Two gait labs have asked us for a powered knee-ankle leg brace, right leg, to be worn on a treadmill. They want to push the ankle toes-down in every step and watch how people adapt. The knee only has to swing freely and be measured, but the brace mustn't drag on the skin when the wearer's own knee axis wanders. Each one is built to order for a single customer, so count on two a year.

The wearer weighs up to 90 kg, takes a size 45 shoe, and has the knee axis 535 mm and the ankle axis 100 mm above the floor. Allow for shanks 15 mm longer or shorter. The ankle needs 49 N m steady, 110 N m peak and 270°/s, over at least 15° toes up and 25° toes down. The knee should go from straight to 100°. The frame has to bear 140 N m at the ankle and 20 N m on the knee's stops. I want no more than 5 kg on the leg, and below the knee nothing further than 90 mm from the leg's midline on the inner side, or it hits the other leg. The labs have 48 V for a 600 W drive and a low bench behind the treadmill. Their controller feeds 5 V and reads knee angle, ankle angle and foot contact as 0 to 5 V over their own leads, which end in BNC plugs at the leg. It also has a bridge amplifier for measuring the drive's force. If anything trips, the leg must go free, not lock.

Aim for about €9,000 each in parts and shop time. We're a small machine shop: two of us build the whole thing, and there's no money for moulds or press tools.

---

**Where the power sits**

Torque against leg mass comes first. A 48 V, 600 W servo motor weighs 1.6 kg. With a coupling, ball screw, nut and support bearing, the bought parts alone reach 2.6 kg. I estimate the rest of the brace at 3 kg, or 4.4 kg if I sum the pieces at their full solid size, so a drive on the leg breaks the 5 kg limit either way. The motor goes on the bench, and a 4 mm wire rope in a lined sheath carries the pull.

The rope lifts a heel shaft 106 mm behind the ankle and 34 mm below it. Its lever is shortest with the toes right up, at 92 mm, so 110 N m needs 110/0.092 = 1.2 kN at the heel.

The sheath turns through about 565°, or 9.9 rad. At a friction of 0.05 it passes e^(-0.05 × 9.9) = 0.61 of the pull, and at 0.07, when grease is due, half. The motor's 1.9 N m on a 10 mm lead gives about 1.07 kN at 90% efficiency. Half of that on 92 mm is 49.4 N m, which just makes the steady rating with a tired sheath. At 3,000 rpm the rope moves at 500 mm/s.

There is no brake, and the screw can be driven backwards, so cutting the power should free the wearer. A ball-detent coupling also lets go at about 3.5 N m and stays out until it is reset by hand.

**Force that can be controlled**

A bare rope is stiff, and a small position error becomes a large force. I put eight extension springs in series, of 2.2 mm wire, 11 mm outside and 46 coils. Together they give 61 N/mm, so a millimetre of error costs 61 N, about 6.5 N m. At 1.2 kN they stretch 19.7 mm, of which 2 mm is preload. A pin in a slotted sleeve allows 20 mm beyond the preload. A bought 2 kN load cell above them measures the pull.

The springs hang on clevis pins held by clips, so one can be changed without stripping the bank. The lower yoke is milled aluminium. The upper one is sintered PA12, which gives slots and taper without a mould.

Bare springs could pinch skin, and a broken one could lash out. A webbing sleeve, closed by hook and loop, goes round them. It is screwed to the lower yoke and reaches 22 mm past the upper one's underside, so it still covers them at their full 20 mm of stretch. With the toes right up, its top edge stays 4 mm behind the calf pad's face, at a height where the leg is thinner.

**Carrying the pull past the leg**

The sheath pushes down on the calf band, 106 mm behind the uprights. One outer upright would be lighter, but its centre is 70 mm from the rope. That puts 1,200 × 70 = 84 N m flatwise into an 18 × 8 mm bar, or 84,000/192 = 437 MPa before any fore-and-aft bending. So there are two uprights in 7075.

When the rope works, their bending grows from zero at the ankle hinge to its most at the band. At 140 N m each carries about 65 N m at the lower band screw, 157 MPa. The outer upright is also the base of the lower slide and is milled, because a laser's edge could start cracks there. The inner upright and both lower struts are sawn from flat bar, which costs little. A row of holes at 20 mm pitch sets the shank length.

Each ankle hinge is a GE10C spherical bearing. When the foot meets its stop, 70 N m a side on a pin 23 mm from the axis loads the bearing with 3.0 kN against its 21 kN. Two dowels a side, 50 mm apart, pass the torque into a milled 7075 sole plate at 1.4 kN each. The price aim settles the foot: a bought running shoe with the plate let into its midsole, not a moulded footplate.

**A knee that finds the wearer's knee**

A fixed hinge would pull the cuffs up and down as the knee's axis wanders. I let the hinge float between two slides with ±15 mm each, centred by elastic cords. Plain sliding shoes are the simple way, but 20 N m over a 120 mm base presses each end with 167 N. At a friction of 0.15 that is 50 N of drag on the skin. Grooved acetal wheels on ball bearings, running on ground steel rails, avoid most of it.

The hinge sits on the outside only. The same stack on the inner side would put a bar's outer face 95.5 mm from the midline, past the limit. Its stop is a 5 mm hardened pin at 21 mm radius, which sees 950 N. A magnet on the knee pin turns under an angle chip. A potentiometer reads the ankle through an Oldham coupling, since the links can tilt on the spherical bearings.

**Making two a year**

Most of it comes from bar, plate and sheet: laser and brake for the slide plates and brackets, turning for pins and spacers, milling where stress or seats ask for it. The thigh shell is polypropylene sheet draped hot over a form, and the calf band is rolled 7075 strip. In the slides and the foot, the dowel holes are reamed through the whole set while it is screwed together, which saves a precise fixture but ties those pieces to each other.

The bench drive uses a standard ball screw, profile rail and FK12 support between three aluminium walls. A tie rod props the end wall against the sheath's push. Travel switches come first at each end. Behind them, an elastomer buffer ends the pull, and a hydraulic absorber catches the carriage if the coupling lets go under load.

**Leads, assembly, service**

Four coaxial leads plug into BNC jacks at the heel: 5 V out, and knee, ankle and foot contact back. The load cell has its own lead. The leads crossing the ankle and the calf slide have slack loops. The conduit is clipped to a waist belt, so the tether doesn't hang on the thigh.

The thigh cuff goes together first, then the knee with its slides, the calf frame and the foot, and the struts are bolted at the wearer's length. The rope's end studs pass the swivel and the end wall, and the conduit is slit, so the cable comes off whole for greasing.

**Check against the brief**

- Steady 49 N m: to be tested. The sum gives 49.4 N m at the shortest lever with grease due, a margin of 1% that rests on the friction I assume. If the sheath rubs more, the motor needs more steady torque.
- Peak 110 N m: missed when grease is due, and to be tested near the end of the toes-down travel. Freshly greased it reaches 110 N m at the shortest lever, just where the coupling lets go. When grease is due, the coupling still lets go at the same motor torque, only 0.99 kN arrives, and that is 91 N m. The load cell sets the schedule: the sheath is greased once the same motor torque gives 0.99/1.2 = 0.82 of the fresh pull. The labs have yet to say whether 91 N m just before it will do; if not, the sheath needs far fewer bends or earlier greasing, and the coupling must be set anew, to let go at no more than 140/0.111 = 1,260 N at the load cell, which is the frame's 140 N m on the longest lever. At 25° toes down 110 N m takes 110/0.111/61 = 16.2 mm of spring, of which 2 mm is preload. The rope has 25 mm left there before the travel switch, so 25 - 14.2 = 10.8 mm remain for the stretch of rope and sheath. I reckon with 2.8 m of rope, 1.4 kN on average and a stiffness of 600 kN, which makes 1.4 × 2,800/600 = 6.5 mm; what the sheath gives is to be tested. With a bank 17 mm longer and a screw stroke 17 mm shorter, only 8 mm would be left, and 61 × (2 + 8) = 610 N make about 67 N m. Bank and screw change together, so that the travel switch trips before metal meets at the swivel.
- 270°/s: missed by a little. It holds at neutral, but on the longest lever, 111 mm, the screw gives 257°/s. What the springs add at push-off is to be tested. The motor must turn at 3,000 × 270/257 = 3,150 rpm, which its torque curve at 48 V and the ball nut's speed limit have to allow; the model doesn't have that yet.
- Ankle travel: met, 19° up and 29° down. At 29° down 17 mm of rope stroke are left before the travel switch.
- Knee to 100°: the stops allow 110°. Clearance between sheath and thigh is to be tested on the wearer.
- Drag on the skin: to be tested. Each slide follows the wearer by 15 mm either way, against its centring cord.
- 140 N m and 20 N m: to be tested. At 140 N m I estimate 450 MPa at the sheath anchors' screws for the calf band alone, which is thin even for 7075. So a second piece of its 4 mm strip backs it there and takes the threads. The two share the bending even if they slide on each other, which leaves 450/2 = 225 MPa in each. The calf pad is 8 mm thick, with a recess that keeps 4 mm of foam over the plate. The M5 screw between link and strut sees about 2 kN and may slip through its 0.25 mm of play, so a close-fitting dowel has to take that load. Fatigue at the holes and spring hooks has yet to be worked out, for a number of steps that the labs must name.
- Wearer of 90 kg: the weight goes through the shoe to the belt, not the uprights. The shoe with its plate is to be tested. It is size 45, and the knee and ankle axes are drawn at 535 and 100 mm.
- Leg under 5 kg: met on the 4.4 kg sum, to be weighed. The whole set is estimated at 10.9 kg with 3 kg on the leg.
- Inner side: met, 77 mm at the strut screws' heads.
- Shank ±15 mm: met in length by ±20 mm steps, with the calf slide taking up the difference, which can leave it only 5 mm of travel one way. The modelled stride moves it by 12 mm, so free travel isn't shown for every shank: the holes need a finer pitch, or the slide a longer slot, runner and rail. The short setting takes springs and a guide rod that are 20 mm shorter, and these come in the box.
- Supply and signals: met for both angles, at 0 to 5 V on BNC. The drive takes 48 × 15 = 720 W steadily and up to 36 A; the labs must confirm that their supply gives this, and their bridge amplifier 10 V and 30 mA for the load cell. The foot switches are passive, so a 4.7 kΩ pull-up to 5 V comes in the box, to be wired in at the controller. The travel switches and the stop circuit also need 24 V, which the brief doesn't offer, and the servo drive and safety relay go in the lab's cabinet. I supply a 48-to-24 V converter of 30 W to join them; the 24 V side takes 24 × 0.3 = 7.2 W.
- Goes free on a trip: not shown yet. Once the safety relay cuts the motor's power, nothing else holds the screw. The drag left in sheath and screw is to be tested, and the servo drive mustn't short the motor's windings when a travel switch inhibits it.
- €9,000: not costed; parts and hours must be priced before release. The bought shoe, standard drive parts, sawn struts and lack of moulds serve it.

Two more weak spots stay open. The ankle has no roll axis, and the labs must be asked whether they need one. The upper yoke's PA12 bears 1,200/81 = 15 MPa under its washer, plus the thread's preload, so creep there needs working out and watching; if it is too much, this yoke must be aluminium too.

design.py (build123d, millimetres) builds the pieces and their assembly, and ends with product, the parts list, where each made piece names the folder of its shop programs. Its other words: bodies: what moves as one, the first standing still; joins: how the copies of a body hold; joints: a tree, each at 0 in the pose drawn; stops: copies that meet at the end of a range; loops: pins that close a linkage; couples: gears, screws, belts and cables; springs: their two ends; cables: drawn only; order: each copy with the way it comes from, and how far; show: about six seconds of the product at work; stands: false if it is held, hung or bolted down; yearly: how many are made in a year; spec: the ratings, loads, sizes and flows of such a product; drives: what moves each axis; tools: tool points with their payload; unit: two parts of one bought reducer or screw; tolerances: datums, sizes and fits that matter, by piece. Part 1 of 4:

FILE: design.py
"""Tethered knee-ankle-foot research orthosis for the right leg, with its bench drive.

x points to the toes, y to the inner side of the leg, z up. Two roller slides let the measured, free knee hinge
find the wearer's knee. A Bowden rope lifts the heel through a load cell and a bank of springs.
"""
import functools
import math
from bisect import bisect
from itertools import accumulate

from build123d import *


# ---------------------------------------------------------------- axes
KNEE_Z = 535
ANKLE_X, ANKLE_Z = -8, 100
HEEL_ARM, HEEL_Z = 106, 66
HEEL_X = ANKLE_X - HEEL_ARM
KNEE_EXTENSION, KNEE_FLEXION = 3, 110
TOES_UP, TOES_DOWN = 19, 29
SLIDE_TRAVEL = 15  # each way
CLEAR = {2.5: 2.7, 3: 3.4, 4: 4.5, 5: 5.5, 6: 6.6, 8: 9}
RELIEF = 2  # width of the groove that ends a thread
FITTED = 6.2  # close hole for an M6 screw that works in shear
BLIND = {2.5: 10, 3: 10, 4: 13, 5: 16, 6: 17}  # depth of a blind tapped hole
PRESS, RING_PRESS, PRESS_IN_PLASTIC = 0.02, 0.007, 0.08  # interference of a pin or bush, in a ball bearing's bore (k5), and in acetal
PITCH = {2.5: 0.45, 3: 0.5, 4: 0.7, 5: 0.8, 6: 1, 8: 1.25, 10: 1.5}

# ---------------------------------------------------------------- roller slides: x across, y away from the knee, z off the base
BEARINGS = {"688": (8, 16, 5, 10.6), "6000": (10, 26, 8, 15.1)}  # bore, outside, width, inner ring
WHEEL_D, WHEEL_W, WHEEL_LIP, WHEEL_EYE = 30, 7, 1, 12.5
WHEEL_BARB = 0.3
WHEEL_GAUGE, WHEEL_SPAN = 31, 120
AXLES = [(side * WHEEL_GAUGE / 2, y) for y in (0, WHEEL_SPAN) for side in (-1, 1)]
RAIL_W, RAIL_T = 10, 4
GROOVE_D, GROOVE_W = WHEEL_GAUGE - RAIL_W + 0.08, RAIL_T + 0.2  # a pair of wheels is pressed on its ground rail while the axles are tightened
SPACER_D, SPACER_T, SPACER_SPIGOT, POST_SPIGOT_D = 10, 1.5, 2.4, 7
DECK = 2 * SPACER_T + BEARINGS["688"][2]
PLATE_W, PLATE_T, PLATE_EAR = 46, 1.5, 9
FLANGE_FROM, FLANGE_TO, FLANGE_H = 18, 98, 8.5
FAR_DECK = DECK + PLATE_T
RUNNER_Z = (DECK - RAIL_T) / 2
RAIL_Z = FAR_DECK + RUNNER_Z
BAR_Z = RAIL_Z + RAIL_T
RAIL_ENDS, RUNNER_ENDS = (-25, 138), (-19, 71)
RAIL_SCREWS = (-18, -3, 13, 90)
STOP_Y, STOP_L, STOP_W, STOP_SLOT_W = 48, 46, 8, 9
RUNNER_SCREWS, RUNNER_PINS = [(0, STOP_Y + way * 8) for way in (-1, 1)], [(0, STOP_Y + way * 18) for way in (-1, 1)]
RUNNER_PIN_D, RUNNER_PIN_L, RUNNER_PIN_HOLE = 4, 16, 4
CORD_D, CORD_Y, CORD_EYE = 3, 76, (14, 101)
CORD_KNOT, CORD_HOLE, CORD_MOUTH = (11, 24), 3.2, 4.2
BASE_T, BASE_W, BASE_BOSS = 8, 22, 6.5

# ---------------------------------------------------------------- knee
BAR_W, BAR_T, BAR_END = 16, 6, 80
THIGH_SLIDE, CALF_SLIDE = 64, 82  # from the knee axis to the nearer wheels
HEAD_D, HEAD_T = 32, 22
KNEE_BORE, KNEE_SEAT, KNEE_BUSH_L, KNEE_FLANGE, KNEE_GAP = 10, 12, 9, 18, 1  # flanged plain bearings to ISO 3547
KNEE_FLOAT = 0.1
KNEE_STACK = HEAD_T + KNEE_GAP + KNEE_FLOAT
KNEE_STOP_R, KNEE_STOP_D, KNEE_LUG_R = 21, 5, 24
HOUSING_L, HOUSING_BORE = 7.5, 18.5
BOARD_D, BOARD_T, BOARD_SCREW_R, BOARD_PLUG = 30, 1.6, 12, (0, 2)
MAGNET_D, MAGNET_T, MAGNET_SEAT = 6, 2.5, 6.1
KNEE_PIN_HEAD_D, KNEE_PIN_HEAD, KNEE_PIN_FLATS, KNEE_PIN_FLAT_L = 16, HEAD_T + HOUSING_L - 3 - KNEE_STACK, 13, 2.4
KNEE_PIN_NECK, KNEE_PIN_THREAD = 8, 11
CAP_D, CAP_L, CAP_WALL = 36, 24, 2
CAP_LAP, CAP_SCREW, CAP_LEAD, CAP_LEAD_D = 10, 6, 14.5, 4.5  # level with the socket; the lead is threaded from inside

# ---------------------------------------------------------------- calf frame
BAND_Y, BAND_T, BAND_Z, BAND_H = 66, 4, 380, 44
BAND_REAR, BAND_R = -98, 46
TAB_X, TAB_ANGLE, TAB_R, TAB_L = 4, 25, 36, 22
BAND_SCREWS = (388, 416)
PAD_T, PAD_Z, PAD_H, PAD_END = 8, 368, 63, -3
KEEPER_W, KEEPER_T, KEEPER_AT, KEEPER_SCREWS = 9, 2, 16, (390, 402, 414)
STRAP_T = 2
SHIN_Z, SHIN_X, SHIN_LEAN, SHIN_R, SHIN_PAD_T = 410, 52, 0.09, 42, 8
SHIN_PAD_RIMS = ([(-90, 373), (0, 363), (90, 373), (180, 378)], [(-90, 465), (0, 453), (90, 465), (180, 470)])  # bearing, height
SHIN_STRAP_RIMS = ([(-90, 384), (0, 375), (90, 384), (180, 388)], [(-90, 455), (0, 444), (90, 455), (180, 460)])
SHIN_LAP = 55  # strap and tab lie on each other so many degrees each way from the front
STRUT_W, STRUT_T = 18, 8
ADJUST_Z, ADJUST_PITCH, STRUT_END = 273, 20, 9
ADJUST_HOLES = [ADJUST_Z + k * ADJUST_PITCH for k in (-2, -1, 0, 1)]  # set a hole short, the struts take springs and a guide rod that are as much shorter
ADJUST_BOLTS = ADJUST_HOLES[1:3]
CLAMP_W, CLAMP_L, CLAMP_WEB, CLAMP_LEG, CLAMP_SLOT = 26, 38, 4, 11, STRUT_W + 0.4
ANCHOR_FOOT, ANCHOR_GAP, ANCHOR_T, ANCHOR_HEIGHTS = 10, 19, 10, (385, 395)
ANCHOR_BOSS, ANCHOR_DROP, ANCHOR_THROAT = 7, 1.5, 3.3  # the eye's boss lies low, where the load is and the thigh isn't
ANCHOR_SCREWS = [(side * (ANCHOR_GAP + ANCHOR_T) / 2, z) for side in (-1, 1) for z in ANCHOR_HEIGHTS]
ANCHOR_PLATE_W = 2 * (BAND_Y - BAND_R)  # the flat of the band's rear
SWIVEL_Z, SWIVEL_D, SWIVEL_H, SWIVEL_REAR, JOURNAL_D, JOURNAL_L = 411, 28, 8, 7.5, 7, 8  # below the band's top, so that the thigh clears it at full bend
SWIVEL_SWING, SWIVEL_PIN_X, SWIVEL_PIN_D, SWIVEL_PIN_L = 3, 10.5, 3, 36  # the ankle's range leans the rope by 2.6 deg at the most
SWIVEL_PIN_HOLE = round(SWIVEL_PIN_D + 2 * SWIVEL_PIN_X * math.sin(math.radians(SWIVEL_SWING)), 1)
LEAD_CLIP_AT, LEAD_CLIP_W, LEAD_CLIP_T, LEAD_CLIP_REACH, CELL_LEAD_D = (11, -8), 8, 1.6, 7, 2.5  # on the inner anchor, from the pivot
ROPE_D, ROPE_HOLE, ROPE_TAUT, SHEATH_D = 4, 4.5, 132, 8
SWAGE_D, SWAGE_L, SWAGE_BORE, SWAGE_HOLE, SWAGE_FLATS = 7.5, 22, 19, 7.8, (6, 6)  # barrel of the stud at each end of the rope, a hole that passes it, its flats across and long
FERRULE_D, FERRULE_L, FERRULE_FLANGE, FERRULE_PLAY, FERRULE_SCREW = 10, 16, (12, 1.2), 0.1, 12
FERRULE_MOUTH = SWIVEL_H / 2 - FERRULE_L  # 12 under the pivot: the lever by which the rope's pull rights the swivel

# ---------------------------------------------------------------- ankle and heel frame
LINK_W, LINK_T, LINK_STEP, LINK_SCREWS = 26, 14, 48, ((58, 5), (84, 8))  # above the axis, thread
LINK_Y = BAND_Y - STRUT_T
ANKLE_STOP_R, ANKLE_STOP_D, ANKLE_STOP_L, HORN_R, HORN_FLANKS = 23, 6, 22, 27, (-22, 19)
HEEL_T, ANKLE_GAP = 8, 1
HEEL_Y = LINK_Y - ANKLE_GAP - HEEL_T
ANKLE_BORE, ANKLE_SEAT, ANKLE_RING, ANKLE_BALL, ANKLE_PROUD = 10, 19, 6, 16, 1.5  # spherical plain bearing GE10C to ISO 12240
ANKLE_PIN_L = ANKLE_PROUD + HEEL_T + ANKLE_GAP + LINK_T
ANKLE_PIN_HEAD, ANKLE_PIN_FLATS, ANKLE_PIN_THREAD, ANKLE_PITCH = 2.5, 11, 6, 1
STUB_D, STUB_L, STUB_OUT, STUB_HOLE = 3, 12, 6, 8  # the dowel that turns the potentiometer
ANKLE_BOSS, ANKLE_EYE, SHAFT_BOSS, SOLE_BOSS = 17, 16.5, 11, 8
SOLE_Z, SOLE_T = 15, 10
SOLE_SCREWS = (-34, 16)
SOLE_PINS, SOLE_PIN_D, SOLE_PIN_L, SOLE_PIN_HOLE = (-46, 4), 5, 18, 13
SHAFT_D, SHAFT_SEAT = 12, 3
HEEL_WINDOW = [(-94, 62), (-47, 33), (-18, 33), (-18, 72), (-34, 80)]
BRACKET_X, BRACKET_SCREWS, BRACKET_T, BRACKET_POST = 0, (57, 76), 3, 35
BRACKET_Y = -(HEEL_Y + HEEL_T + BRACKET_POST)
UPPER_BRACKET = [(-50, 66), (-14, 66), (-10, 49), (9, 49), (9, 104), (-12, 118), (-50, 118)]
LOWER_BRACKET = [(-10, 12), (4, 12), (16, 40), (16, 84), (-8, 84), (-8, 58), (-10, 56)]
UPPER_JACKS, LOWER_JACKS = (83, 102), (23, 43)
UPPER_FLANGE, LOWER_FLANGE = (-56, 66, 118), (-16, 12, 56)  # rear face, foot, top
JACK_FLANGE, JACK_OUT, BUSH_D, BUSH_HOLE = 35, 22, 9.5, 9.7  # 3/8-32 UNEF bushes of BNC jack and potentiometer
POT_D, POT_L, POT_BUSH, POT_SHAFT, POT_SHAFT_L = 22, 17, 6.35, 3.17, 12.7
POT_COUPLING_D, POT_COUPLING_L, POT_COUPLING_DISC, POT_COUPLING_EYE = 12, 15, 5, 6
RETURN_LUG, RETURN_RISE, RETURN_REACH, RETURN_STUD, RETURN_EYE, RETURN_GROOVE = (42, 55), 40, 9, 10, 3, 5
RETURN_Y, RETURN_D, RETURN_WIRE, RETURN_COILS, RETURN_PRELOAD = LINK_Y + LINK_T / 2, 12, 1.5, 31.25, 16  # in the plane of the inner link, clear of the other leg
TOMMY_D, TOMMY_Z = 2.5, 3  # hole for the bar that tightens a spring post

# ---------------------------------------------------------------- spring bank, from the heel shaft up
# Open wound, so without initial tension. Together they give 61 N/mm, and reach their stop at 1340 N; 110 N m takes 1190 N at the most,
# which bends the hooks to 810 MPa, 41% of the wire's strength.
SPRING_D, SPRING_WIRE, SPRING_COILS, YOKE_GAP = 11, 2.2, 46, 143
SPRING_ROWS, SPRING_FILES = (-7, 7), (-21, -9, 9, 21)
SPRINGS = [(x, y) for x in SPRING_ROWS for y in SPRING_FILES]
SPRING_PRELOAD, STRETCH = 2, 20
YOKE_D, YOKE_W, YOKE_TOP, YOKE_H = 24, 54, 22, 34
HOOK_SLOT, HOOK_DEPTH, HOOK_PIN, HOOK_PIN_D, HOOK_PIN_L, HOOK_PIN_HEAD, HOOK_HOLE = 4, 12, 4.5, 4, 57, (6, 1), 4.1
HOOK_GRIP, HOOK_CLIP, HOOK_GROOVE = YOKE_W + 0.2, (3.2, 7, 0.6), 0.65  # DIN 6799 clip: groove, outside, thickness
YOKE_BORE, BUSH_L, BUSH_COLLAR, BUSH_FLANGE, BUSH_BORE = 15, 12, 18, 2, SHAFT_D + 0.05
UPPER_YOKE = YOKE_TOP + YOKE_GAP
HOOK_REACH = HOOK_PIN + (HOOK_PIN_D + SPRING_WIRE) / 2  # into the yoke and round its pin
SPRING_L = YOKE_GAP + 2 * HOOK_REACH
GUIDE_D, GUIDE_THREAD, GUIDE_TOP, GUIDE_PIN, GUIDE_PIN_D = 6, 11, UPPER_YOKE - 13, 5, 2.5
SLEEVE_D, SLEEVE_L, SLEEVE_HOLE, SLEEVE_BORE, SLEEVE_STUD, SLEEVE_THREAD = 10, 68, 6.1, 60, 44, 14
CELL_SIZE, CELL_THREAD, CELL_FLATS = (17, 16, 32), 11, (12, 3)  # flats across and long
CELL_SOCKET_Z, CELL_SOCKET_D, CELL_SOCKET_L, CELL_PLUG_SEAT, CELL_PLUG_L = 14, 8, 7, 2, 26  # M8 round connector on the inner side
STUD_OUT, STUD_THREAD, JAM_NUT = 5, 14, (6, 10, 3)  # ISO 4035 M6
FENDER_H, FENDER_GROOVE = 36, (17, 1, 0.5)
FENDER_BEVEL, FENDER_SCREW, FENDER_NUT_ROOM, FENDER_CUP = (2, 8), 24, (12, 4), (11, 9)
GUARD_T, GUARD_HEM, GUARD_SCREW_Z, GUARD_THREAD = 1.5, (8.5, 15.5), 12, 7  # the hem lies between heel shaft and hooks
GUARD_SIZE, GUARD_TOP = (YOKE_D + 4 * GUARD_T, HOOK_PIN_L + 8), UPPER_YOKE + STRETCH + 2

# ---------------------------------------------------------------- thigh cuff
LOWER_BAR_Y = -(BAND_Y + STRUT_T + BAR_Z)  # inner faces of the two knee bars
UPPER_BAR_Y = LOWER_BAR_Y + KNEE_GAP + BAR_T
SHELL_Y = UPPER_BAR_Y + BAR_Z + BASE_T
SHELL_Z, SHELL_T, LINER_T = 640, 3, 4
THIGH_R, THIGH_CORNER, THIGH_FRONT, THIGH_REAR = 62, 42, 101, -52
THIGH_FLARE, THIGH_LEAN = 0.12, -0.075  # a millimetre of height
SHELL_RIMS = ([(-159, 716), (-144, 636), (-129, 611), (-100, 599), (-78, 605), (-43, 626), (0, 644), (35, 642), (90, 614), (140, 645), (170, 716)],  # arched behind, where the anchors come at full bend
              [(-90, 840), (0, 828), (90, 808), (180, 826)])
LINER_OVERHANG = (20, 10)
THIGH_STRAP_W = 38
THIGH_STRAP_MID = [(-145, 770), (-105, 781), (-70, 783), (0, 774), (90, 762), (175, 764)]
GRID, GRID_Z, GRID_COLUMNS, GRID_ROWS = 12, 620, (-6, 6, 18), 13
SHELL_SCREWS = [(x, GRID_Z + row * GRID) for row in (0, 7) for x in GRID_COLUMNS[:2]]
CLIP_X, CLIP_Z, CLIP_H, CLIP_W, CLIP_T, CLIP_REACH, CLIP_EYE, CLIP_SLIT = -16, 779, 52, 20, 2, 15, 10, 2.5
CONDUIT_D, CONDUIT_PITCH, CONDUIT_RIB, CONDUIT_BORE = 16, 5.5, 1.6, 11
CONDUIT_BEARING, STRAP_BULGE_R, STRAP_RIVET_Z, STRAP_END, LINER_RIVET_Z = -121, 20, 765, 52, 676
BELT_AT, BELT_SIZE, BELT_R, BELT_W, BUCKLE = (-2, 110, 1105), (220, 320), 85, 50, (11, 70, 60)  # round the wearer's waist
BELT_CLIP_Y, BELT_CLIP_LEAN, BELT_CLIP_OFF, BELT_CLIP_W, BELT_CLIP_T, BELT_RIVETS = 58, 35, 12, 12, 3, 32
RIVET_GRIP = STRAP_T + SHELL_T + LINER_T  # setting sinks the inner head into the liner, which is drawn unsqueezed

# ---------------------------------------------------------------- shoe
SOLE_PLAN = [(-72, 0), (-62, -27), (-30, -42), (10, -45), (55, -48), (110, -49), (162, -49), (214, -38), (243, -17), (256, 14),
             (243, 45), (210, 58), (162, 60), (110, 53), (55, 46), (10, 44), (-30, 42), (-62, 27)]
TOE_SPRING = [((165, 0), (215, 12), (262, 52)), ((170, SOLE_Z), (218, 27), (262, 62)), ((170, 32), (218, 40), (262, 68))]  # tread, top of outsole, top of midsole
HEEL_LIFT = 42
UPPER_ROWS = [(-69, -37, 37, 10, 128, 3.2, 50), (-25, -39, 39, 10, 134, 3, 48), (20, -41, 40, 10, 146, 2.6, 44), (58, -44, 42, 10, 146, 2.3, 40),
              (98, -45, 48, 8, 125, 2.3, 36), (138, -45, 53, 8, 106, 2.4, 34), (177, -43, 56, 10, 95, 2.6, 38), (208, -36, 55, 20, 90, 2.8, 50),
              (251, -33, 54, 34, 86, 2.8, 58)]  # x, y0, y1, z0, z1, fullness, widest line
UPPER_ENDS, UPPER_WALL = (34, 36), 4
COLLAR = [(-80, 110), (-58, 108), (-30, 95), (-4, 84), (20, 86), (46, 102), (60, 124), (64, 160)]
TONGUE_ROWS = [(0, -17, 17, -4, 3, 2.5, 0), (22, -22, 22, -8, 5, 2.5, -3), (52, -24, 24, -9, 5, 2.5, -3)]
TONGUE_AT, TONGUE_RAKE = (84, 2, 124), 104
FOOT_STRAP_W, FOOT_STRAP_RAKE = 30, 21
FOOT_STRAPS = [(58, [(-50, -12), (-50, 54), (-27, 113), (30, 113), (50, 54), (50, -12)], (90, 30, 30, 90)),
               (106, [(-51, -12), (-51, 46), (-27, 94), (35, 94), (56, 46), (56, -12)], (60, 32, 32, 60))]  # foot x, inner corners, radii
SOLE_PLATE_TOE, SOLE_RAIL, SOLE_LUG, SOLE_FILLET = 158, 34, 12, 4.5
SOLE_WINDOWS = ([(-34, 0, 17), (-8, 0, 7)], [(52, 0, 8), (124, 3, 22)])  # round ends: x, y, radius; 140 N m bends what is left to 85 MPa
FOOT_SWITCHES, FOOT_SWITCH_TAIL = ((-35, 0), (150, 8)), 22
WIRE_GROOVE, WIRE_GROOVE_Y, WIRE_OUTLET, WIRE_PITCH = (4, 2.5), -28, (30, -48), 1.6  # wide and deep in the midsole's top
INSOLE_T, INSOLE_PLAN = 3, [(-61, 0), (-52, -20), (-28, -31), (10, -34), (60, -37), (110, -38), (162, -37), (200, -29), (224, -13), (233, 12),
                            (222, 36), (198, 46), (162, 48), (110, 42), (60, 35), (10, 33), (-28, 31), (-52, 20)]

# ---------------------------------------------------------------- bench drive: x along the screw, z off its base
DRIVE_AT, PLUG_X = (-1400, 400, 300), -440  # on a low bench behind the treadmill, so that a fall slackens the sheath
DRIVE_X, DRIVE_Y, DRIVE_T, DRIVE_H = (-210, 242), (-42, 78), 12, 88
SCREW_Z, ROPE_Z, TIE_Z, SCREW_D, SCREW_L, LEAD, TIE_D = 34, 59, 77, 16, 222, 10, 12
SUPPORT_D, SUPPORT_L, SUPPORT_FLANGE, SUPPORT_PCD = 36, 17, (54, 44, 10), 44  # FK12
MOTOR_X, MOTOR_D, MOTOR_L, MOTOR_FLANGE, MOTOR_PILOT, MOTOR_PCD, MOTOR_SHAFT = -116, 60, 120, 8, 50, 70, (14, 30)  # 60 mm servo flange
MOUNT_T, END_T, END_ROOM = 15, DRIVE_X[1] - SCREW_L, (20, 11)
FOOT_SCREWS, FOOT_PINS, FOOT_PIN_D, FOOT_PIN_L, FOOT_PIN_UP, FOOT_PIN_HOLE = (-34, 34, 70), (-14, 14), 5, 16, 6, 9  # under each of the three walls
FOOT_PIN_SLOT, FOOT_PIN_LEAD = 7, 0.3  # a wall's second pin stands in a slot toward the first, which takes up the scatter of their distance
MOUNT_WAY, SUPPORT_WAY, WIRE_WAY = (56, 24), (-33, 30), 12
COUPLING_X, COUPLING_D, COUPLING_L, COUPLING_HUB, DETENT_D, DETENT_L = MOTOR_X + MOUNT_T + 1, 32, 60, 10, 37, 20
PULL_STROKE = SWIVEL_Z - SWIVEL_H // 2 - (HEEL_Z + UPPER_YOKE + YOKE_H + CELL_SIZE[2] + FENDER_H)  # 74, until the fender meets the swivel; at 25 deg toes down the ankle takes 48, and 110 N m another 14.2 of spring and the rope's stretch
BUFFER_D, BUFFER_L, BUFFER_AT = 17, 25, (40, 39)  # ends the pull: it can give 10 before metal meets, and takes the 4 J of rotor, coupling and screw in 8
ABSORBER_D, ABSORBER_PITCH, ABSORBER_L, ABSORBER_ROD, ABSORBER_STROKE, ABSORBER_FLATS = 14, 1.5, 67, 5, 12, (12, 6)  # M14 x 1.5 shock absorber
ABSORBER_REACH = 35  # from the end block to its rod's tip; its stroke ends before the rope's stop can meet the adjuster
CARRIAGE_L, CARRIAGE_W, CARRIAGE_WING, STOP_SUNK = 50, 48, 20, 16
CARRIAGE_X = BUFFER_L + PULL_STROKE + CARRIAGE_L / 2
NUT_D, NUT_L, NUT_FLANGE, NUT_PCD, NUT_FLOAT = 28, 57, (48, 40, 10), 38, 0.5  # SFU1610
GUIDE_Y, GUIDE_RAIL, GUIDE_BLOCK, BLOCK_PITCH = 53, (217, 20, 17.5), (77.5, 44, 30), (36, 32)  # HGH20CA
GUIDE_SCREWS, GUIDE_SUNK, GUIDE_RACE, BLOCK_THREAD = [SCREW_L / 2 + 60 * (k - 1.5) for k in range(4)], 8.5, 13, 6
GROOVE, GROOVE_DEPTH = (SCREW_L + 12, GUIDE_RAIL[1] + 1), 2  # the rail lies against its nearer flank
TRAY, TRAY_DEPTH = (170, 30), 8  # catches the screw's grease
FLAG_T, FLAG_Z, FLAG_SCREWS = 2, (2, 28), [(10, 24), (28, 24)]  # along the carriage, and off the base
LIMIT_GAP, LIMIT_W, LIMIT_PITCH = 1.5, 10, 12  # on steel the switches are sure of 3.2
LIMITS, LIMIT_Y = (BUFFER_L + 1, SCREW_L - ABSORBER_REACH - 1), -(CARRIAGE_W + LIMIT_W) / 2 - FLAG_T - LIMIT_GAP  # they trip 1 before buffer and shock absorber
ADJUSTER_D, ADJUSTER_L, ADJUSTER_OUT = 10, 42, 27  # screwed in by 20 for a long leg
COVER_T, COVER_SCREWS = 1.5, (-65, 150)
DRIVE_EDGE, DRIVE_CORNER = 0.4, 1.5  # chamfer on the cut edges of base and cover, radius of the base's corners
STOP_BUTTON, GLAND, GLAND_D, HAND_SWITCH = (-50, 50), (-50, -16), 12, (110, 34, 26)
PANEL_Y, PANEL_W, PANEL_H, PANEL_T, PANEL_FOOT = 57, 40, 80, 2, 30
PANEL_SCREWS = [(DRIVE_X[0] + PANEL_FOOT - 6, PANEL_Y + side * 14) for side in (-1, 1)]
POWER_D, POWER_Z, SOCKET_D, SOCKET_Z = 24, 58, 16, 24


# ================================================================ shared geometry
def polar(r, degrees, about=(0, 0)):
    return about[0] + r * math.cos(math.radians(degrees)), about[1] + r * math.sin(math.radians(degrees))


def tangent(a, b):
    """Bearing of the normal of the line that touches circles a and b (x, y, r), going round them anticlockwise."""
    dx, dy = b[0] - a[0], b[1] - a[1]
    return math.degrees(math.atan2(dy, dx) - math.acos((a[2] - b[2]) / math.hypot(dx, dy)))


def round_hull(circles):
    """The outline drawn taut round circles (x, y, r), given anticlockwise."""
    turns = [tangent(a, b) for a, b in zip(circles, circles[1:] + circles[:1])]
    with BuildSketch() as outline:
        with BuildLine():
            for k, (x, y, r) in enumerate(circles):
                CenterArc((x, y), r, turns[k - 1], (turns[k] - turns[k - 1]) % 360)
                following = circles[(k + 1) % len(circles)]
                Line(polar(r, turns[k], (x, y)), polar(following[2], turns[k], following[:2]))
        make_face()
    return outline.sketch


def strip(corners, radii, thickness):
    """Section of a bent strip: one face runs through the corners with those radii, and the metal lies to its left."""
    with BuildLine() as path:
        FilletPolyline(*corners, radius=radii)
    edges = path.wire().order_edges()
    if (edges[0] @ 0 - Vector(corners[0])).length > 1e-6:
        edges = [edge.reversed() for edge in reversed(edges)]
    beside = lambda edge, t: edge @ t + Vector(0, 0, thickness).cross(edge % t)
    with BuildSketch() as outline:
        with BuildLine():
            add(edges)
            for edge in edges:
                Line(beside(edge, 0), beside(edge, 1)) if edge.geom_type == GeomType.LINE else ThreePointArc(*(beside(edge, t) for t in (0, 0.5, 1)))
            Line(edges[0] @ 0, beside(edges[0], 0))
            Line(edges[-1] @ 1, beside(edges[-1], 1))
        make_face()
    return outline.sketch


def turned(*points):
    """A body of revolution about z through (radius, z) points."""
    with BuildPart() as part:
        with BuildSketch(Plane.XZ):
            Polygon(*points, align=None)
        revolve(axis=Axis.Z)
    return part.part


def rim(table, bearing):
    """Height of a cuff's edge at a bearing, on a smooth closed curve through (bearing, height) pairs."""
    knots = [(a + turn, z) for turn in (-720, -360, 0, 360, 720) for a, z in table]
    k = bisect([a for a, _ in knots], bearing)
    (a0, z0), (a1, z1), (a2, z2), (a3, z3) = knots[k - 2:k + 2]
    t, h = (bearing - a1) / (a2 - a1), a2 - a1
    return (1 + 2 * t) * (1 - t) ** 2 * z1 + t * t * (3 - 2 * t) * z2 + h * t * (1 - t) * ((1 - t) * (z2 - z0) / (a2 - a0) - t * (z3 - z1) / (a3 - a1))


class Drape:
    """A form that a flat sheet can be wrapped on: cones joined by flats, anticlockwise.
    An arc is (x, y, r, from, to, dx, dy, dr): its circle at height z, its bearings, and what it gains a millimetre higher."""

    def __init__(self, z, centre, arcs, tails):
        self.z, self.centre, self.arcs, self.tails = z, centre, arcs, tails

    def spot(self, k, bearing, z, run=0):
        """Point and outward normal on arc k, or run mm further along the flat that leaves it."""
        x, y, r, _, _, dx, dy, dr = self.arcs[k]
        rise, (c, s) = z - self.z, polar(1, bearing)
        point = Vector(*polar(r + dr * rise, bearing, (x + dx * rise - s * run, y + dy * rise + c * run)), z)
        return point, Vector(c, s, -(dr + dx * c + dy * s)).normalized()

    def stations(self, step):
        """(arc, bearing, run) at even steps from end to end."""
        legs = [(0, self.arcs[0][3], 0, -self.tails[0], self.tails[0])]
        for k, (_, _, r, start, end, *_) in enumerate(self.arcs):
            last = k == len(self.arcs) - 1
            flat = self.tails[1] if last else (self.spot(k + 1, end, self.z)[0] - self.spot(k, end, self.z)[0]).length
            legs += [(k, start, end - start, 0, r * math.radians(end - start)), (k, end, 0, 0, flat)]
        ends = list(accumulate(leg[4] for leg in legs))
        count = round(ends[-1] / step)
        for i in range(count + 1):
            along = ends[-1] * i / count
            j = min(bisect(ends, along), len(legs) - 1)
            k, bearing, sweep, run, length = legs[j]
            done = along - ends[j] + length
            yield (k, bearing + sweep * done / length, 0) if sweep else (k, bearing, run + done)

    def sections(self, inner, outer, rims, beyond=(0, 0), step=7):
        """Cross sections of a sheet that lies from inner to outer off the form, between a lower and an upper rim."""
        for k, bearing, run in self.stations(step):
            plan = self.spot(k, bearing, self.z, run)[0]
            round_about = math.degrees(math.atan2(plan.Y - self.centre[1], plan.X - self.centre[0]))
            (low, normal), (high, _) = (self.spot(k, bearing, rim(table, round_about) + more, run) for table, more in zip(rims, (-beyond[0], beyond[1])))
            yield Face(Wire.make_polygon([low + normal * inner, low + normal * outer, high + normal * outer, high + normal * inner]))


def last_section(x, y0, y1, z0, z1, fullness, mid):
    """A rounded section across x: y0 to y1 wide at height mid, z0 to z1 high; fullness 2 is an ellipse."""
    swell = lambda v: math.copysign(abs(v) ** (2 / fullness), v)
    ring = [polar(1, 360 * (k + 0.5) / 20) for k in range(20)]
    points = [(x, (y0 + y1 + (y1 - y0) * swell(c)) / 2, mid + (z1 - mid if s > 0 else mid - z0) * swell(s)) for c, s in ring]
    return Face(Wire([Edge.make_spline([Vector(p) for p in points[15:] + points[:15]], periodic=True, parameters=list(range(21)))]))


def last_sections(rows, ends, wall=0):
    """Sections of a shoe last through its rows, closed by domes of the given depths, wall inside its skin."""
    rows = [(x, y0 + wall, y1 - wall, z0 + wall, z1 - wall, n, mid) for x, y0, y1, z0, z1, n, mid in rows]

    def dome(row, way, depth):
        x, y0, y1, z0, z1, n, mid = row
        y = (y0 + y1) / 2
        for f in (0.1, 0.35, 0.6, 0.82, 0.96):
            yield (x + way * (wall + (depth - wall) * (1 - math.sqrt(1 - f * f))), y + (y0 - y) * f, y + (y1 - y) * f, mid + (z0 - mid) * f, mid + (z1 - mid) * f, n, mid)

    return [last_section(*row) for row in [*dome(rows[0], 1, ends[0]), *rows[1:-1], *reversed(list(dome(rows[-1], -1, ends[1])))]]


def outward(x, y, z):
    """A place on the outer side of the leg: its x to the toes, its y up, its z away from the leg."""
    return Location(Plane((x, y, z), x_dir=(1, 0, 0), z_dir=(0, -1, 0)))


def inward(x, y, z):
    """The same on the inner side: its x to the heel."""
    return Location(Plane((x, y, z), x_dir=(-1, 0, 0), z_dir=(0, 1, 0)))


def facing(point, way):
    return Location(Plane(point, z_dir=way))


BASE, TOP = (Align.CENTER, Align.CENTER, Align.MIN), (Align.CENTER, Align.CENTER, Align.MAX)
FLIP = Rot(180, 0, 0)

# ================================================================ thigh cuff
THIGH_RATES = (THIGH_LEAN, THIGH_FLARE, THIGH_FLARE)
THIGH_CENTRE = ((THIGH_FRONT + THIGH_REAR) / 2, SHELL_Y + THIGH_R)
INNER_REAR = (THIGH_REAR + THIGH_R, SHELL_Y + THIGH_R, THIGH_R)
OUTER_REAR = (THIGH_REAR + THIGH_CORNER, SHELL_Y + THIGH_CORNER, THIGH_CORNER)
FRONT = (THIGH_FRONT - THIGH_R, SHELL_Y + THIGH_R, THIGH_R)
THIGH = Drape(SHELL_Z, THIGH_CENTRE, [(*INNER_REAR, 90, 180, *THIGH_RATES), (*OUTER_REAR, 180, 270, *THIGH_RATES), (*FRONT, 270, 450, *THIGH_RATES)], (6, 6))  # open on the inner side


def strap_form():
    """The shell's form at the strap, bulged over the conduit. The strap goes on over itself, from the inner side round the back to the clip."""
    z = STRAP_RIVET_Z
    raised = lambda circle: tuple(v + rate * (z - SHELL_Z) for v, rate in zip(circle, THIGH_RATES))
    over = lambda circle: (*circle[:2], circle[2] + STRAP_T + 0.5)
    rear, corner, front = raised(INNER_REAR), raised(OUTER_REAR), raised(FRONT)
    bulge = (*polar(corner[2] + CONDUIT_D - STRAP_BULGE_R, CONDUIT_BEARING, corner[:2]), STRAP_BULGE_R)
    leaves, lands, climbs = (tangent(a, b) % 360 for a, b in ((corner, bulge), (bulge, front), (front, over(rear))))
    arcs = [(*rear, 90, 180), (*corner, 180, leaves), (*bulge, leaves, lands), (*front, lands, climbs + 360),
            (*over(rear), climbs, 180), (*over(corner), 180, leaves), (*over(bulge), leaves, lands)]
    return Drape(z, raised((*THIGH_CENTRE, 0))[:2], [(*arc, *THIGH_RATES) for arc in arcs], (2, STRAP_END))


THIGH_STRAP = strap_form()
STRAP_RIVET = facing(*THIGH.spot(2, 60, STRAP_RIVET_Z))
LINER_RIVET = facing(*THIGH.spot(2, 0, LINER_RIVET_Z))
CLIP_PLACE = outward(CLIP_X, SHELL_Y, CLIP_Z)


def make_thigh_shell():
    with BuildPart() as shell:
        loft(list(THIGH.sections(-SHELL_T, 0, SHELL_RIMS, step=5)))
        with Locations(*[outward(x, SHELL_Y, GRID_Z + row * GRID) for x in GRID_COLUMNS for row in range(GRID_ROWS)]):
            Cylinder(CLEAR[4] / 2, 4 * SHELL_T, mode=Mode.SUBTRACT)
        with Locations(STRAP_RIVET, LINER_RIVET, CLIP_PLACE):
            Cylinder(2.1, 4 * SHELL_T, mode=Mode.SUBTRACT)
    return shell.part


def make_thigh_liner():
    with BuildPart() as liner:
        loft(list(THIGH.sections(-SHELL_T - LINER_T, -SHELL_T, SHELL_RIMS, LINER_OVERHANG, step=5)))
        with Locations(*[outward(x, SHELL_Y, z) for x, z in SHELL_SCREWS]):
            Cylinder(5, 20, mode=Mode.SUBTRACT)  # room for the screw heads
        with Locations(STRAP_RIVET, LINER_RIVET, CLIP_PLACE):
            Cylinder(2.1, 20, mode=Mode.SUBTRACT)
    return liner.part


def make_thigh_strap():
    """Hook-and-loop webbing that laps itself by half a turn."""
    with BuildPart() as strap:
        loft(list(THIGH_STRAP.sections(0, STRAP_T, (THIGH_STRAP_MID,) * 2, (THIGH_STRAP_W / 2,) * 2, step=5)))
        with Locations(STRAP_RIVET):
            Cylinder(2.1, 10, mode=Mode.SUBTRACT)
    return strap.part


def make_cable_clip():
    """The strap runs between its two eyes; the leads are pushed into them through a slit."""
    with BuildPart() as clip:
        Box(CLIP_W - 6, CLIP_H, CLIP_T, align=BASE)
        for y in (CLIP_H / 2, 3 - CLIP_H / 2):
            with BuildSketch(Plane.XZ.offset(-y)):
                with Locations((0, CLIP_REACH)):
                    Circle(CLIP_W / 2 - 2)
                Rectangle(CLIP_W, CLIP_REACH - 4, align=(Align.CENTER, Align.MIN))
                with Locations((0, CLIP_REACH)):
                    Circle(CLIP_EYE / 2, mode=Mode.SUBTRACT)
                    Rectangle(CLIP_SLIT, CLIP_W, align=(Align.CENTER, Align.MIN), mode=Mode.SUBTRACT)
            extrude(amount=3)
        Hole(2.1)
    return clip.part


BELT_CLIP_AT = Location(Plane((BELT_AT[0] - BELT_SIZE[0] / 2, BELT_CLIP_Y, BELT_AT[2]), x_dir=(0, *polar(1, 90 - BELT_CLIP_LEAN)), z_dir=(-1, 0, 0)))  # x along the conduit
BELT_RIVET_PLACES = [BELT_CLIP_AT * Pos(0, side * BELT_RIVETS / 2, BELT_CLIP_T) for side in (-1, 1)]


def conduit_path():
    in_clip = [(BELT_CLIP_AT * Pos(x, 0, BELT_CLIP_OFF)).position for x in (20, 8, -8, -24)]
    under_strap = [point + normal * (CONDUIT_D / 2 + 0.3) for point, normal in (THIGH.spot(1, CONDUIT_BEARING, z) for z in (785, 768, 750))]
    return [*[tuple(p) for p in in_clip], (-128, 13, 1045), (-149, -12, 1008), (-187, -25, 977), (-223, -30, 938), (-233, -35, 894), (-218, -40, 862), (-180, -45, 842),
            (-125, -51, 830), (-76, -57, 815), *[tuple(p) for p in under_strap], (-54, -54, 699), (-66, -43, 644), (-73, -35, 610)]


def make_conduit():
    path = Edge.make_spline([Vector(p) for p in conduit_path()])
    ribs = int(path.length / CONDUIT_PITCH)
    crest, root = CONDUIT_D / 2, CONDUIT_D / 2 - CONDUIT_RIB
    steps = [((k + part) / ribs, r) for k in range(ribs) for part, r in ((0, root), (0.25, crest), (0.7, crest))] + [(1, root)]
    planes = [Plane(path @ t, x_dir=(path % t).cross(Vector(0, 1, 0)), z_dir=path % t) for t, _ in steps]
    with BuildPart() as conduit:
        loft([Face(Wire.make_circle(r, plane)) for plane, (_, r) in zip(planes, steps)], ruled=True)
        loft([Face(Wire.make_circle(CONDUIT_BORE / 2, plane)) for plane in planes[::6] + planes[-1:] * bool((len(planes) - 1) % 6)], ruled=True, mode=Mode.SUBTRACT)
    return conduit.part


def make_waist_belt():
    """Takes the tether's weight and pull off the thigh. One squeeze opens its buckle."""
    with BuildPart() as belt:
        with BuildSketch():
            RectangleRounded(*BELT_SIZE, BELT_R)
            offset(amount=-STRAP_T, mode=Mode.SUBTRACT)
        extrude(amount=BELT_W / 2, both=True)
        with BuildSketch(Plane.YZ.offset(BELT_SIZE[0] / 2 - 2 * STRAP_T)):
            RectangleRounded(*BUCKLE[1:], 6)
            with GridLocations(0, BUCKLE[2] + 24, 1, 2):
                Circle(18, mode=Mode.SUBTRACT)
        extrude(amount=BUCKLE[0])
        with Locations(*[Pos(BELT_AT).inverse() * place for place in BELT_RIVET_PLACES]):
            Cylinder(2.1, 20, mode=Mode.SUBTRACT)
    return belt.part


def make_belt_clip():
    """Its cover latches over the conduit and squeezes its ribs; it is drawn shut."""
    with BuildPart() as clip:
        with BuildSketch(Plane.YZ):
            Rectangle(BELT_RIVETS + BELT_CLIP_W, BELT_CLIP_T, align=(Align.CENTER, Align.MIN))
            Rectangle(CONDUIT_D + 2 * BELT_CLIP_T, BELT_CLIP_OFF, align=(Align.CENTER, Align.MIN))
            with Locations((0, BELT_CLIP_OFF)):
                Circle(CONDUIT_D / 2 + BELT_CLIP_T)
                Circle(CONDUIT_D / 2 - PRESS, mode=Mode.SUBTRACT)
        extrude(amount=BELT_CLIP_W / 2, both=True)
        with GridLocations(0, BELT_RIVETS, 1, 2):
            Hole(2.1)
    return clip.part


# ================================================================ roller slides
THIGH_SLIDE_AT = outward(0, SHELL_Y - BASE_T, KNEE_Z + THIGH_SLIDE)
CALF_SLIDE_AT = outward(0, -BAND_Y - STRUT_T, KNEE_Z - CALF_SLIDE) * Rot(0, 0, 180)


def make_bush(d, bore, length):
    """A plain turned spacer with broken edges."""
    with BuildPart() as bush:
        Cylinder(d / 2, length, align=BASE)
        chamfer(bush.edges().filter_by(GeomType.CIRCLE), 0.3)
        Hole(bore / 2)
    return bush.part


def spigoted(length, spigot_d, spigot_l, bore):
    """A spacer whose spigot is pressed into its neighbour, so that it can't fall off."""
    r, s, top = SPACER_D / 2, spigot_d / 2, length + spigot_l
    with BuildPart() as spacer:
        add(turned((0, 0), (r - 0.3, 0), (r, 0.3), (r, length), (s, length), (s, top - 0.3), (s - 0.3, top), (0, top)))
        Hole(bore / 2)
    return spacer.part


def make_wheel_spacer():
    """One in each side of a wheel's bearing. The play round the axle sets the wheel on its rail, and takes up wear."""
    return spigoted(SPACER_T, BEARINGS["688"][0] + RING_PRESS, SPACER_SPIGOT, CLEAR[5])


def make_wheel_post():
    return spigoted(DECK, POST_SPIGOT_D + 2 * PRESS, PLATE_T - 0.1, 5.2)


def make_stop_block():
    """Joins runner and rail through the plate's slot, whose ends it meets. Its two pins keep both in line with the knee bar."""
    with BuildPart() as block:
        with BuildSketch():
            with Locations((0, STOP_Y)):
                SlotOverall(STOP_L, STOP_W, rotation=90)
        extrude(amount=RAIL_Z - RUNNER_Z - RAIL_T)
        with Locations(*RUNNER_SCREWS):
            Hole(CLEAR[3] / 2)
        with Locations(*RUNNER_PINS):
            Hole((RUNNER_PIN_D - PRESS) / 2)
    return block.part


def make_wheel():
    """Its bearing snaps in behind a barb."""
    with BuildPart() as wheel:
        Cylinder(WHEEL_D / 2, WHEEL_W, align=BASE)
        chamfer(wheel.edges().filter_by(GeomType.CIRCLE), 0.6)
        with BuildSketch(Plane.XY.offset((WHEEL_W - GROOVE_W) / 2)):
            Circle(WHEEL_D)
            Circle(GROOVE_D / 2, mode=Mode.SUBTRACT)
        extrude(amount=GROOVE_W, mode=Mode.SUBTRACT)
        seat, barb = (BEARINGS["688"][1] - PRESS_IN_PLASTIC) / 2, BEARINGS["688"][1] / 2 - WHEEL_BARB
        add(turned((0, 0), (barb + 0.3, 0), (barb, 0.3), (barb, 0.5), (seat, WHEEL_LIP), (seat, WHEEL_W - WHEEL_LIP), (0, WHEEL_W - WHEEL_LIP)), mode=Mode.SUBTRACT)
        Hole(WHEEL_EYE / 2)
    return wheel.part


def make_slide_plate():
    half, web = PLATE_W / 2, PLATE_W / 2 - 2 * PLATE_T
    low = PLATE_T - FLANGE_H
    with BuildPart() as plate:
        with BuildSketch():
            Rectangle(2 * web, WHEEL_SPAN, align=(Align.CENTER, Align.MIN))
            with Locations(*AXLES):
                Circle(PLATE_EAR)
                Circle(CLEAR[5] / 2, mode=Mode.SUBTRACT)
            with Locations(*AXLES[2:]):
                Circle(POST_SPIGOT_D / 2, mode=Mode.SUBTRACT)
            with Locations((0, STOP_Y)):
                SlotOverall(STOP_L + 2 * SLIDE_TRAVEL, STOP_SLOT_W, rotation=90, mode=Mode.SUBTRACT)
            with Locations(*[(side * x, y) for side in (-1, 1) for x, y in (CORD_EYE, CORD_KNOT)]):
                Circle(CORD_D / 2 + 0.5, mode=Mode.SUBTRACT)
        extrude(amount=PLATE_T)
        flanges = strip([(half, low), (half, PLATE_T), (-half, PLATE_T), (-half, low)], 2 * PLATE_T, PLATE_T)
        with BuildSketch(Plane.XZ.offset(-FLANGE_TO)):
            add(flanges)
            Rectangle(2 * web, 4 * FLANGE_H, mode=Mode.SUBTRACT)
        extrude(amount=FLANGE_TO - FLANGE_FROM)
    return plate.part


def axle_bars():
    """Two cross bars, each with the bosses of a pair of axles."""
    with BuildSketch() as bars:
        with Locations((0, 0), (0, WHEEL_SPAN)):
            SlotCenterToCenter(WHEEL_GAUGE, 2 * BASE_BOSS)
    return bars.sketch


SHELL_SCREWS_ON_BASE = [(x, z - KNEE_Z - THIGH_SLIDE) for x, z in SHELL_SCREWS]


def make_slide_base():
    bars = axle_bars()
    with BuildPart() as base:
        with BuildSketch() as outline:
            add(bars)
            Rectangle(BASE_W, WHEEL_SPAN, align=(Align.CENTER, Align.MIN))
            fillet([v for v in outline.vertices() if abs(abs(v.X) - BASE_W / 2) < 0.01 and 0 < v.Y < WHEEL_SPAN], 4)
            with Locations((0, (SHELL_SCREWS_ON_BASE[0][1] + SHELL_SCREWS_ON_BASE[-1][1]) / 2)):
                SlotOverall(68, 10, rotation=90, mode=Mode.SUBTRACT)
        extrude(amount=-BASE_T)
        with Locations(*AXLES):
            Hole(2.5)
        with Locations(*SHELL_SCREWS_ON_BASE):
            Hole(2)
    return base.part


def make_rail():
    with BuildPart() as rail:
        with Locations((0, sum(RAIL_ENDS) / 2)):
            Box(RAIL_W, RAIL_ENDS[1] - RAIL_ENDS[0], RAIL_T, align=BASE)
        with Locations(*[(0, y) for y in RAIL_SCREWS]):
            Hole(2)
        with Locations(*RUNNER_SCREWS):
            Hole(CLEAR[3] / 2)
        with Locations(*RUNNER_PINS):
            Hole(RUNNER_PIN_D / 2)
    return rail.part


def make_runner():
    with BuildPart() as runner:
        with Locations((0, sum(RUNNER_ENDS) / 2)):
            Box(RAIL_W, RUNNER_ENDS[1] - RUNNER_ENDS[0], RAIL_T, align=BASE)
        with Locations(*RUNNER_SCREWS):
            Hole(CLEAR[3] / 2)
        with Locations(*RUNNER_PINS):
            Hole(RUNNER_PIN_D / 2)
    return runner.part


# ================================================================ knee
UPPER_BAR_SCREWS = [(0, THIGH_SLIDE + y) for y in RAIL_SCREWS[:2]]
LOWER_BAR_SCREWS = [(0, -CALF_SLIDE - y) for y in RAIL_SCREWS[1:]]
UPPER_BAR_THREADS, UPPER_BAR_PINS = ([(0, THIGH_SLIDE + y) for _, y in spots] for spots in (RUNNER_SCREWS, RUNNER_PINS))
LOWER_BAR_THREADS, LOWER_BAR_PINS = ([(0, -CALF_SLIDE - y) for _, y in spots] for spots in (RUNNER_SCREWS, RUNNER_PINS))
BOARD_SCREWS = [(-BOARD_SCREW_R, 0), (BOARD_SCREW_R, 0)]


def cord_eye(y):
    """The two mouths of the hole across a knee bar's end."""
    return [facing((side * BAR_W / 2, y, BAR_T / 2), (side, 0, 0)) for side in (-1, 1)]

def make_upper_knee_bar():
    """Its head has two lugs that the lower bar's pin meets, straight and fully bent."""
    pin, straight, bent = KNEE_STOP_D / 2, 270 + KNEE_EXTENSION, 270 - KNEE_FLEXION
    extension_face, flexion_face = ([polar(r, angle, polar(pin, angle + side)) for r in (0, KNEE_LUG_R)] for angle, side in ((straight, 90), (bent, -90)))
    with BuildPart() as bar:
        with BuildSketch():
            Circle(HEAD_D / 2)
            Rectangle(BAR_W, THIGH_SLIDE + BAR_END, align=(Align.CENTER, Align.MIN))
            Polygon(*extension_face, (11, -KNEE_LUG_R + 1), (HEAD_D / 2, -12), (HEAD_D / 2, 0), align=None)
            Polygon(flexion_face[0], (0, 30), (-BAR_W / 2, 30), flexion_face[1], align=None)
        extrude(amount=BAR_T)
        Hole(KNEE_PIN_NECK / 2)
        with Locations(*UPPER_BAR_SCREWS):
            Hole(CLEAR[4] / 2)
        with Locations(*UPPER_BAR_THREADS):
            Hole(1.5)
        with Locations(*[Pos(*spot) * FLIP for spot in UPPER_BAR_PINS]):
            Hole(RUNNER_PIN_D / 2, RUNNER_PIN_HOLE)
        with Locations(*cord_eye(THIGH_SLIDE + CORD_Y)):
            CounterSinkHole(CORD_HOLE / 2, CORD_MOUTH / 2, BAR_W / 2, 90)
    return bar.part


def make_lower_knee_bar():
    """Its end tapers, so that it can run on between the far wheels to a third screw."""
    end, seat = -CALF_SLIDE - BAR_END, (KNEE_SEAT - PRESS) / 2
    tongue = round_hull([(*LOWER_BAR_SCREWS[-1], RAIL_W / 2), (BAR_W / 2 - 2, end, 2), (2 - BAR_W / 2, end, 2)])
    with BuildPart() as bar:
        with BuildSketch():
            Rectangle(BAR_W, -end, align=(Align.CENTER, Align.MAX))
            add(tongue)
        extrude(amount=BAR_T)
        Cylinder(HEAD_D / 2, HEAD_T, rotation=(0, 0, 90), align=BASE)
        fillet([e for e in bar.edges().filter_by(Axis.Z) if -HEAD_D / 2 < e.center().Y < 0], 4.5)
        add(turned((0, 0), (seat + 0.3, 0), (seat, 0.3), (seat, HEAD_T - 0.3), (seat + 0.3, HEAD_T), (0, HEAD_T)), mode=Mode.SUBTRACT)
        with Locations(*[(x, y, HEAD_T) for x, y in BOARD_SCREWS]):
            Hole(1.25, BLIND[2.5])
        with Locations((0, -KNEE_STOP_R)):
            Hole((KNEE_STOP_D - PRESS) / 2)
        with Locations(*LOWER_BAR_SCREWS):
            Hole(CLEAR[4] / 2)
        with Locations(*LOWER_BAR_THREADS):
            Hole(1.5)
        with Locations(*[Pos(*spot) * FLIP for spot in LOWER_BAR_PINS]):
            Hole(RUNNER_PIN_D / 2, RUNNER_PIN_HOLE)
        with Locations(*cord_eye(-CALF_SLIDE - CORD_Y)):
            CounterSinkHole(CORD_HOLE / 2, CORD_MOUTH / 2, BAR_W / 2, 90)
    return bar.part


def make_knee_pin():
    """Its shoulder is clamped to the upper bar, and its head carries the magnet out to the angle board."""
    head, r, journal, neck = KNEE_PIN_HEAD, KNEE_PIN_HEAD_D / 2, KNEE_BORE / 2 - 0.02, KNEE_PIN_NECK / 2
    shoulder = -KNEE_STACK - KNEE_GAP
    body = shoulder - BAR_T + 0.5
    tip = body - KNEE_PIN_THREAD
    with BuildPart() as pin:
        add(turned((0, tip), (2.3, tip), (3, tip + 0.7), (3, body - RELIEF), (2.3, body - RELIEF), (2.3, body), (neck - 0.5, body), (neck, body + 0.5), (neck, shoulder),
                   (journal - 0.3, shoulder), (journal, shoulder + 0.3), (journal, 0), (r, 0), (r, head - 0.3), (r - 0.3, head), (0, head)))
        with Locations((0, 0, head)):
            Hole(MAGNET_SEAT / 2, MAGNET_T)
        with Locations(*[(side * (KNEE_PIN_FLATS / 2 + 2), 0, head) for side in (-1, 1)]):
            Box(4, KNEE_PIN_HEAD_D, KNEE_PIN_FLAT_L, align=TOP, mode=Mode.SUBTRACT)
    return pin.part


def make_sensor_housing():
    """Holds the board over the magnet, and carries the cap."""
    with BuildPart() as housing:
        Cylinder(HEAD_D / 2, HOUSING_L, align=BASE)
        chamfer(housing.edges().filter_by(GeomType.CIRCLE), 0.4)
        Hole(HOUSING_BORE / 2)
        with Locations(*BOARD_SCREWS):
            Hole(CLEAR[2.5] / 2)
        with Locations(facing((0, -HEAD_D / 2, HOUSING_L - CAP_LAP + CAP_SCREW), (0, -1, 0))):
            Hole(1.5, HEAD_D / 2)
    return housing.part


def make_angle_board():
    with BuildPart() as board:
        Cylinder(BOARD_D / 2, BOARD_T, align=BASE)
        with Locations(*BOARD_SCREWS):
            Hole(CLEAR[2.5] / 2)
    return board.part


def make_knee_cap():
    with BuildPart() as cap:
        Cylinder(CAP_D / 2, CAP_L, align=BASE)
        fillet(cap.edges().sort_by(Axis.Z)[-1], 2)
        lap, room = HEAD_D / 2 + 0.15, BOARD_D / 2 + 0.5
        add(turned((0, 0), (lap + 0.4, 0), (lap, 0.4), (lap, CAP_LAP), (room, CAP_LAP), (room, CAP_L - CAP_WALL), (0, CAP_L - CAP_WALL)), mode=Mode.SUBTRACT)
        with Locations(facing((0, -CAP_D / 2, CAP_LEAD), (0, -1, 0))):
            Hole(CAP_LEAD_D / 2, 5)
        with Locations(facing((0, -CAP_D / 2, CAP_SCREW), (0, -1, 0))):
            Hole(CLEAR[3] / 2, 5)
    return cap.part


# ================================================================ calf frame
TAB_END = polar(TAB_L, TAB_ANGLE, (TAB_X, -BAND_Y))
BAND_CORNERS = [(TAB_END[0], -TAB_END[1]), (TAB_X, BAND_Y), (BAND_REAR, BAND_Y), (BAND_REAR, -BAND_Y), (TAB_X, -BAND_Y), TAB_END]
BAND_RADII = (TAB_R, BAND_R, BAND_R, TAB_R)
PAD_CORNERS = [(PAD_END, BAND_Y - BAND_T), (BAND_REAR + BAND_T, BAND_Y - BAND_T), (BAND_REAR + BAND_T, BAND_T - BAND_Y), (PAD_END, BAND_T - BAND_Y)]
BAND_SCREW_PLACES = [place(ANKLE_X, side * (BAND_Y - BAND_T), z) for place, side in ((inward, -1), (outward, 1)) for z in BAND_SCREWS]


def on_tab(z, side=-1):
    """A place on the outside of one of the band's turned-in ends."""
    (x, y), (nx, ny) = polar(KEEPER_AT, TAB_ANGLE, (TAB_X, -BAND_Y)), polar(1, TAB_ANGLE - 90)
    return Location(Plane((x, -side * y, z), x_dir=(0, 0, 1), z_dir=(nx, -side * ny, 0)))


def shin_corner(inset, side, behind=0, sweep=90 - TAB_ANGLE):
    """A leaning corner that runs from one of the band's ends, or inset from it, to the front of the shin."""
    nx, ny = polar(1, TAB_ANGLE - 90)
    x = SHIN_X - STRAP_T - SHIN_R - behind
    y = (TAB_X * nx - BAND_Y * ny - inset - SHIN_R - x * nx) / ny
    dy = SHIN_LEAN * math.tan(math.radians(TAB_ANGLE))
    return (x, -side * y, SHIN_R, *sorted((0, side * sweep)), SHIN_LEAN, -side * dy, 0)


SHIN_STRAP = Drape(SHIN_Z, (0, 0), [shin_corner(0, -1), shin_corner(-STRAP_T, 1, sweep=SHIN_LAP)], (16, 4))
SHIN_TAB = Drape(SHIN_Z, (0, 0), [shin_corner(0, -1, sweep=SHIN_LAP), shin_corner(-STRAP_T, 1)], (4, 16))
SHIN_PAD = Drape(SHIN_Z, (0, 0), [shin_corner(BAND_T, side, behind=STRAP_T) for side in (-1, 1)], (15, 15))
KEEPER_PLACES = [on_tab(z, side) for side in (-1, 1) for z in KEEPER_SCREWS]


def make_calf_band():
    section = strip(BAND_CORNERS, BAND_RADII, BAND_T)
    with BuildPart() as band:
        with BuildSketch(Plane.XY.offset(BAND_Z)):
            add(section)
        extrude(amount=BAND_H)
        with Locations(*BAND_SCREW_PLACES):
            Cylinder(FITTED / 2, 3 * BAND_T, mode=Mode.SUBTRACT)
        with Locations(*[facing((BAND_REAR, y, z), (-1, 0, 0)) for y, z in ANCHOR_SCREWS]):
            Cylinder(CLEAR[4] / 2, 3 * BAND_T, mode=Mode.SUBTRACT)
        with Locations(*KEEPER_PLACES):
            Cylinder(1.5, 3 * BAND_T, mode=Mode.SUBTRACT)
    return band.part


def make_anchor_plate():
    """A second piece of the band's strip, which backs it behind the sheath anchors and takes their screws."""
    with BuildPart() as plate:
        with Locations((BAND_REAR + 1.5 * BAND_T, 0, BAND_Z)):
            Box(BAND_T, ANCHOR_PLATE_W, BAND_H, align=BASE)
        with Locations(*[facing((BAND_REAR, y, z), (-1, 0, 0)) for y, z in ANCHOR_SCREWS]):
            Cylinder(2, 5 * BAND_T, mode=Mode.SUBTRACT)
    return plate.part


def make_calf_pad():
    section = strip(PAD_CORNERS, BAND_R - BAND_T, PAD_T)
    with BuildPart() as pad:
        with BuildSketch(Plane.XY.offset(PAD_Z)):
            add(section)
        extrude(amount=PAD_H)
        with BuildSketch(Plane.XZ):
            with Locations(*[(ANKLE_X + 6, z) for z in BAND_SCREWS]):
                SlotCenterToCenter(12, 12)  # room for the screw heads
        extrude(amount=BAND_Y, both=True, mode=Mode.SUBTRACT)
        with Locations((BAND_REAR + BAND_T, 0, BAND_Z + BAND_H)):
            Box(2 * BAND_T, ANCHOR_PLATE_W + 1, PAD_H, align=TOP, mode=Mode.SUBTRACT)  # room for the anchor plate, open below so that the pad slides down over it
    return pad.part


def make_shin_pad():
    with BuildPart() as pad:
        loft(list(SHIN_PAD.sections(-SHIN_PAD_T, 0, SHIN_PAD_RIMS, step=8)))
    return pad.part


def make_shin_strap():
    """Loop webbing, screwed to the band's outer end."""
    with BuildPart() as strap:
        loft(list(SHIN_STRAP.sections(0, STRAP_T, SHIN_STRAP_RIMS, step=5)))
        with Locations(*KEEPER_PLACES[:3]):
            Cylinder(CLEAR[3] / 2, 4 * STRAP_T, mode=Mode.SUBTRACT)
    return strap.part


def make_shin_tab():
    """Hook webbing, screwed to the band's inner end. It carries the pad, and the strap is pressed down on it across the whole shin."""
    with BuildPart() as tab:
        loft(list(SHIN_TAB.sections(-STRAP_T, 0, SHIN_STRAP_RIMS, step=5)))
        with Locations(*KEEPER_PLACES[3:]):
            Cylinder(CLEAR[3] / 2, 4 * STRAP_T, mode=Mode.SUBTRACT)
    return tab.part


def make_strap_keeper():
    with BuildPart() as keeper:
        with BuildSketch():
            RectangleRounded(BAND_H, KEEPER_W, 1.5)
        extrude(amount=KEEPER_T)
        with Locations(*[(z - KEEPER_SCREWS[1], 0) for z in KEEPER_SCREWS]):
            Hole(CLEAR[3] / 2)
    return keeper.part


def on_calf_slide(z):
    return -ANKLE_X, KNEE_Z - CALF_SLIDE - z
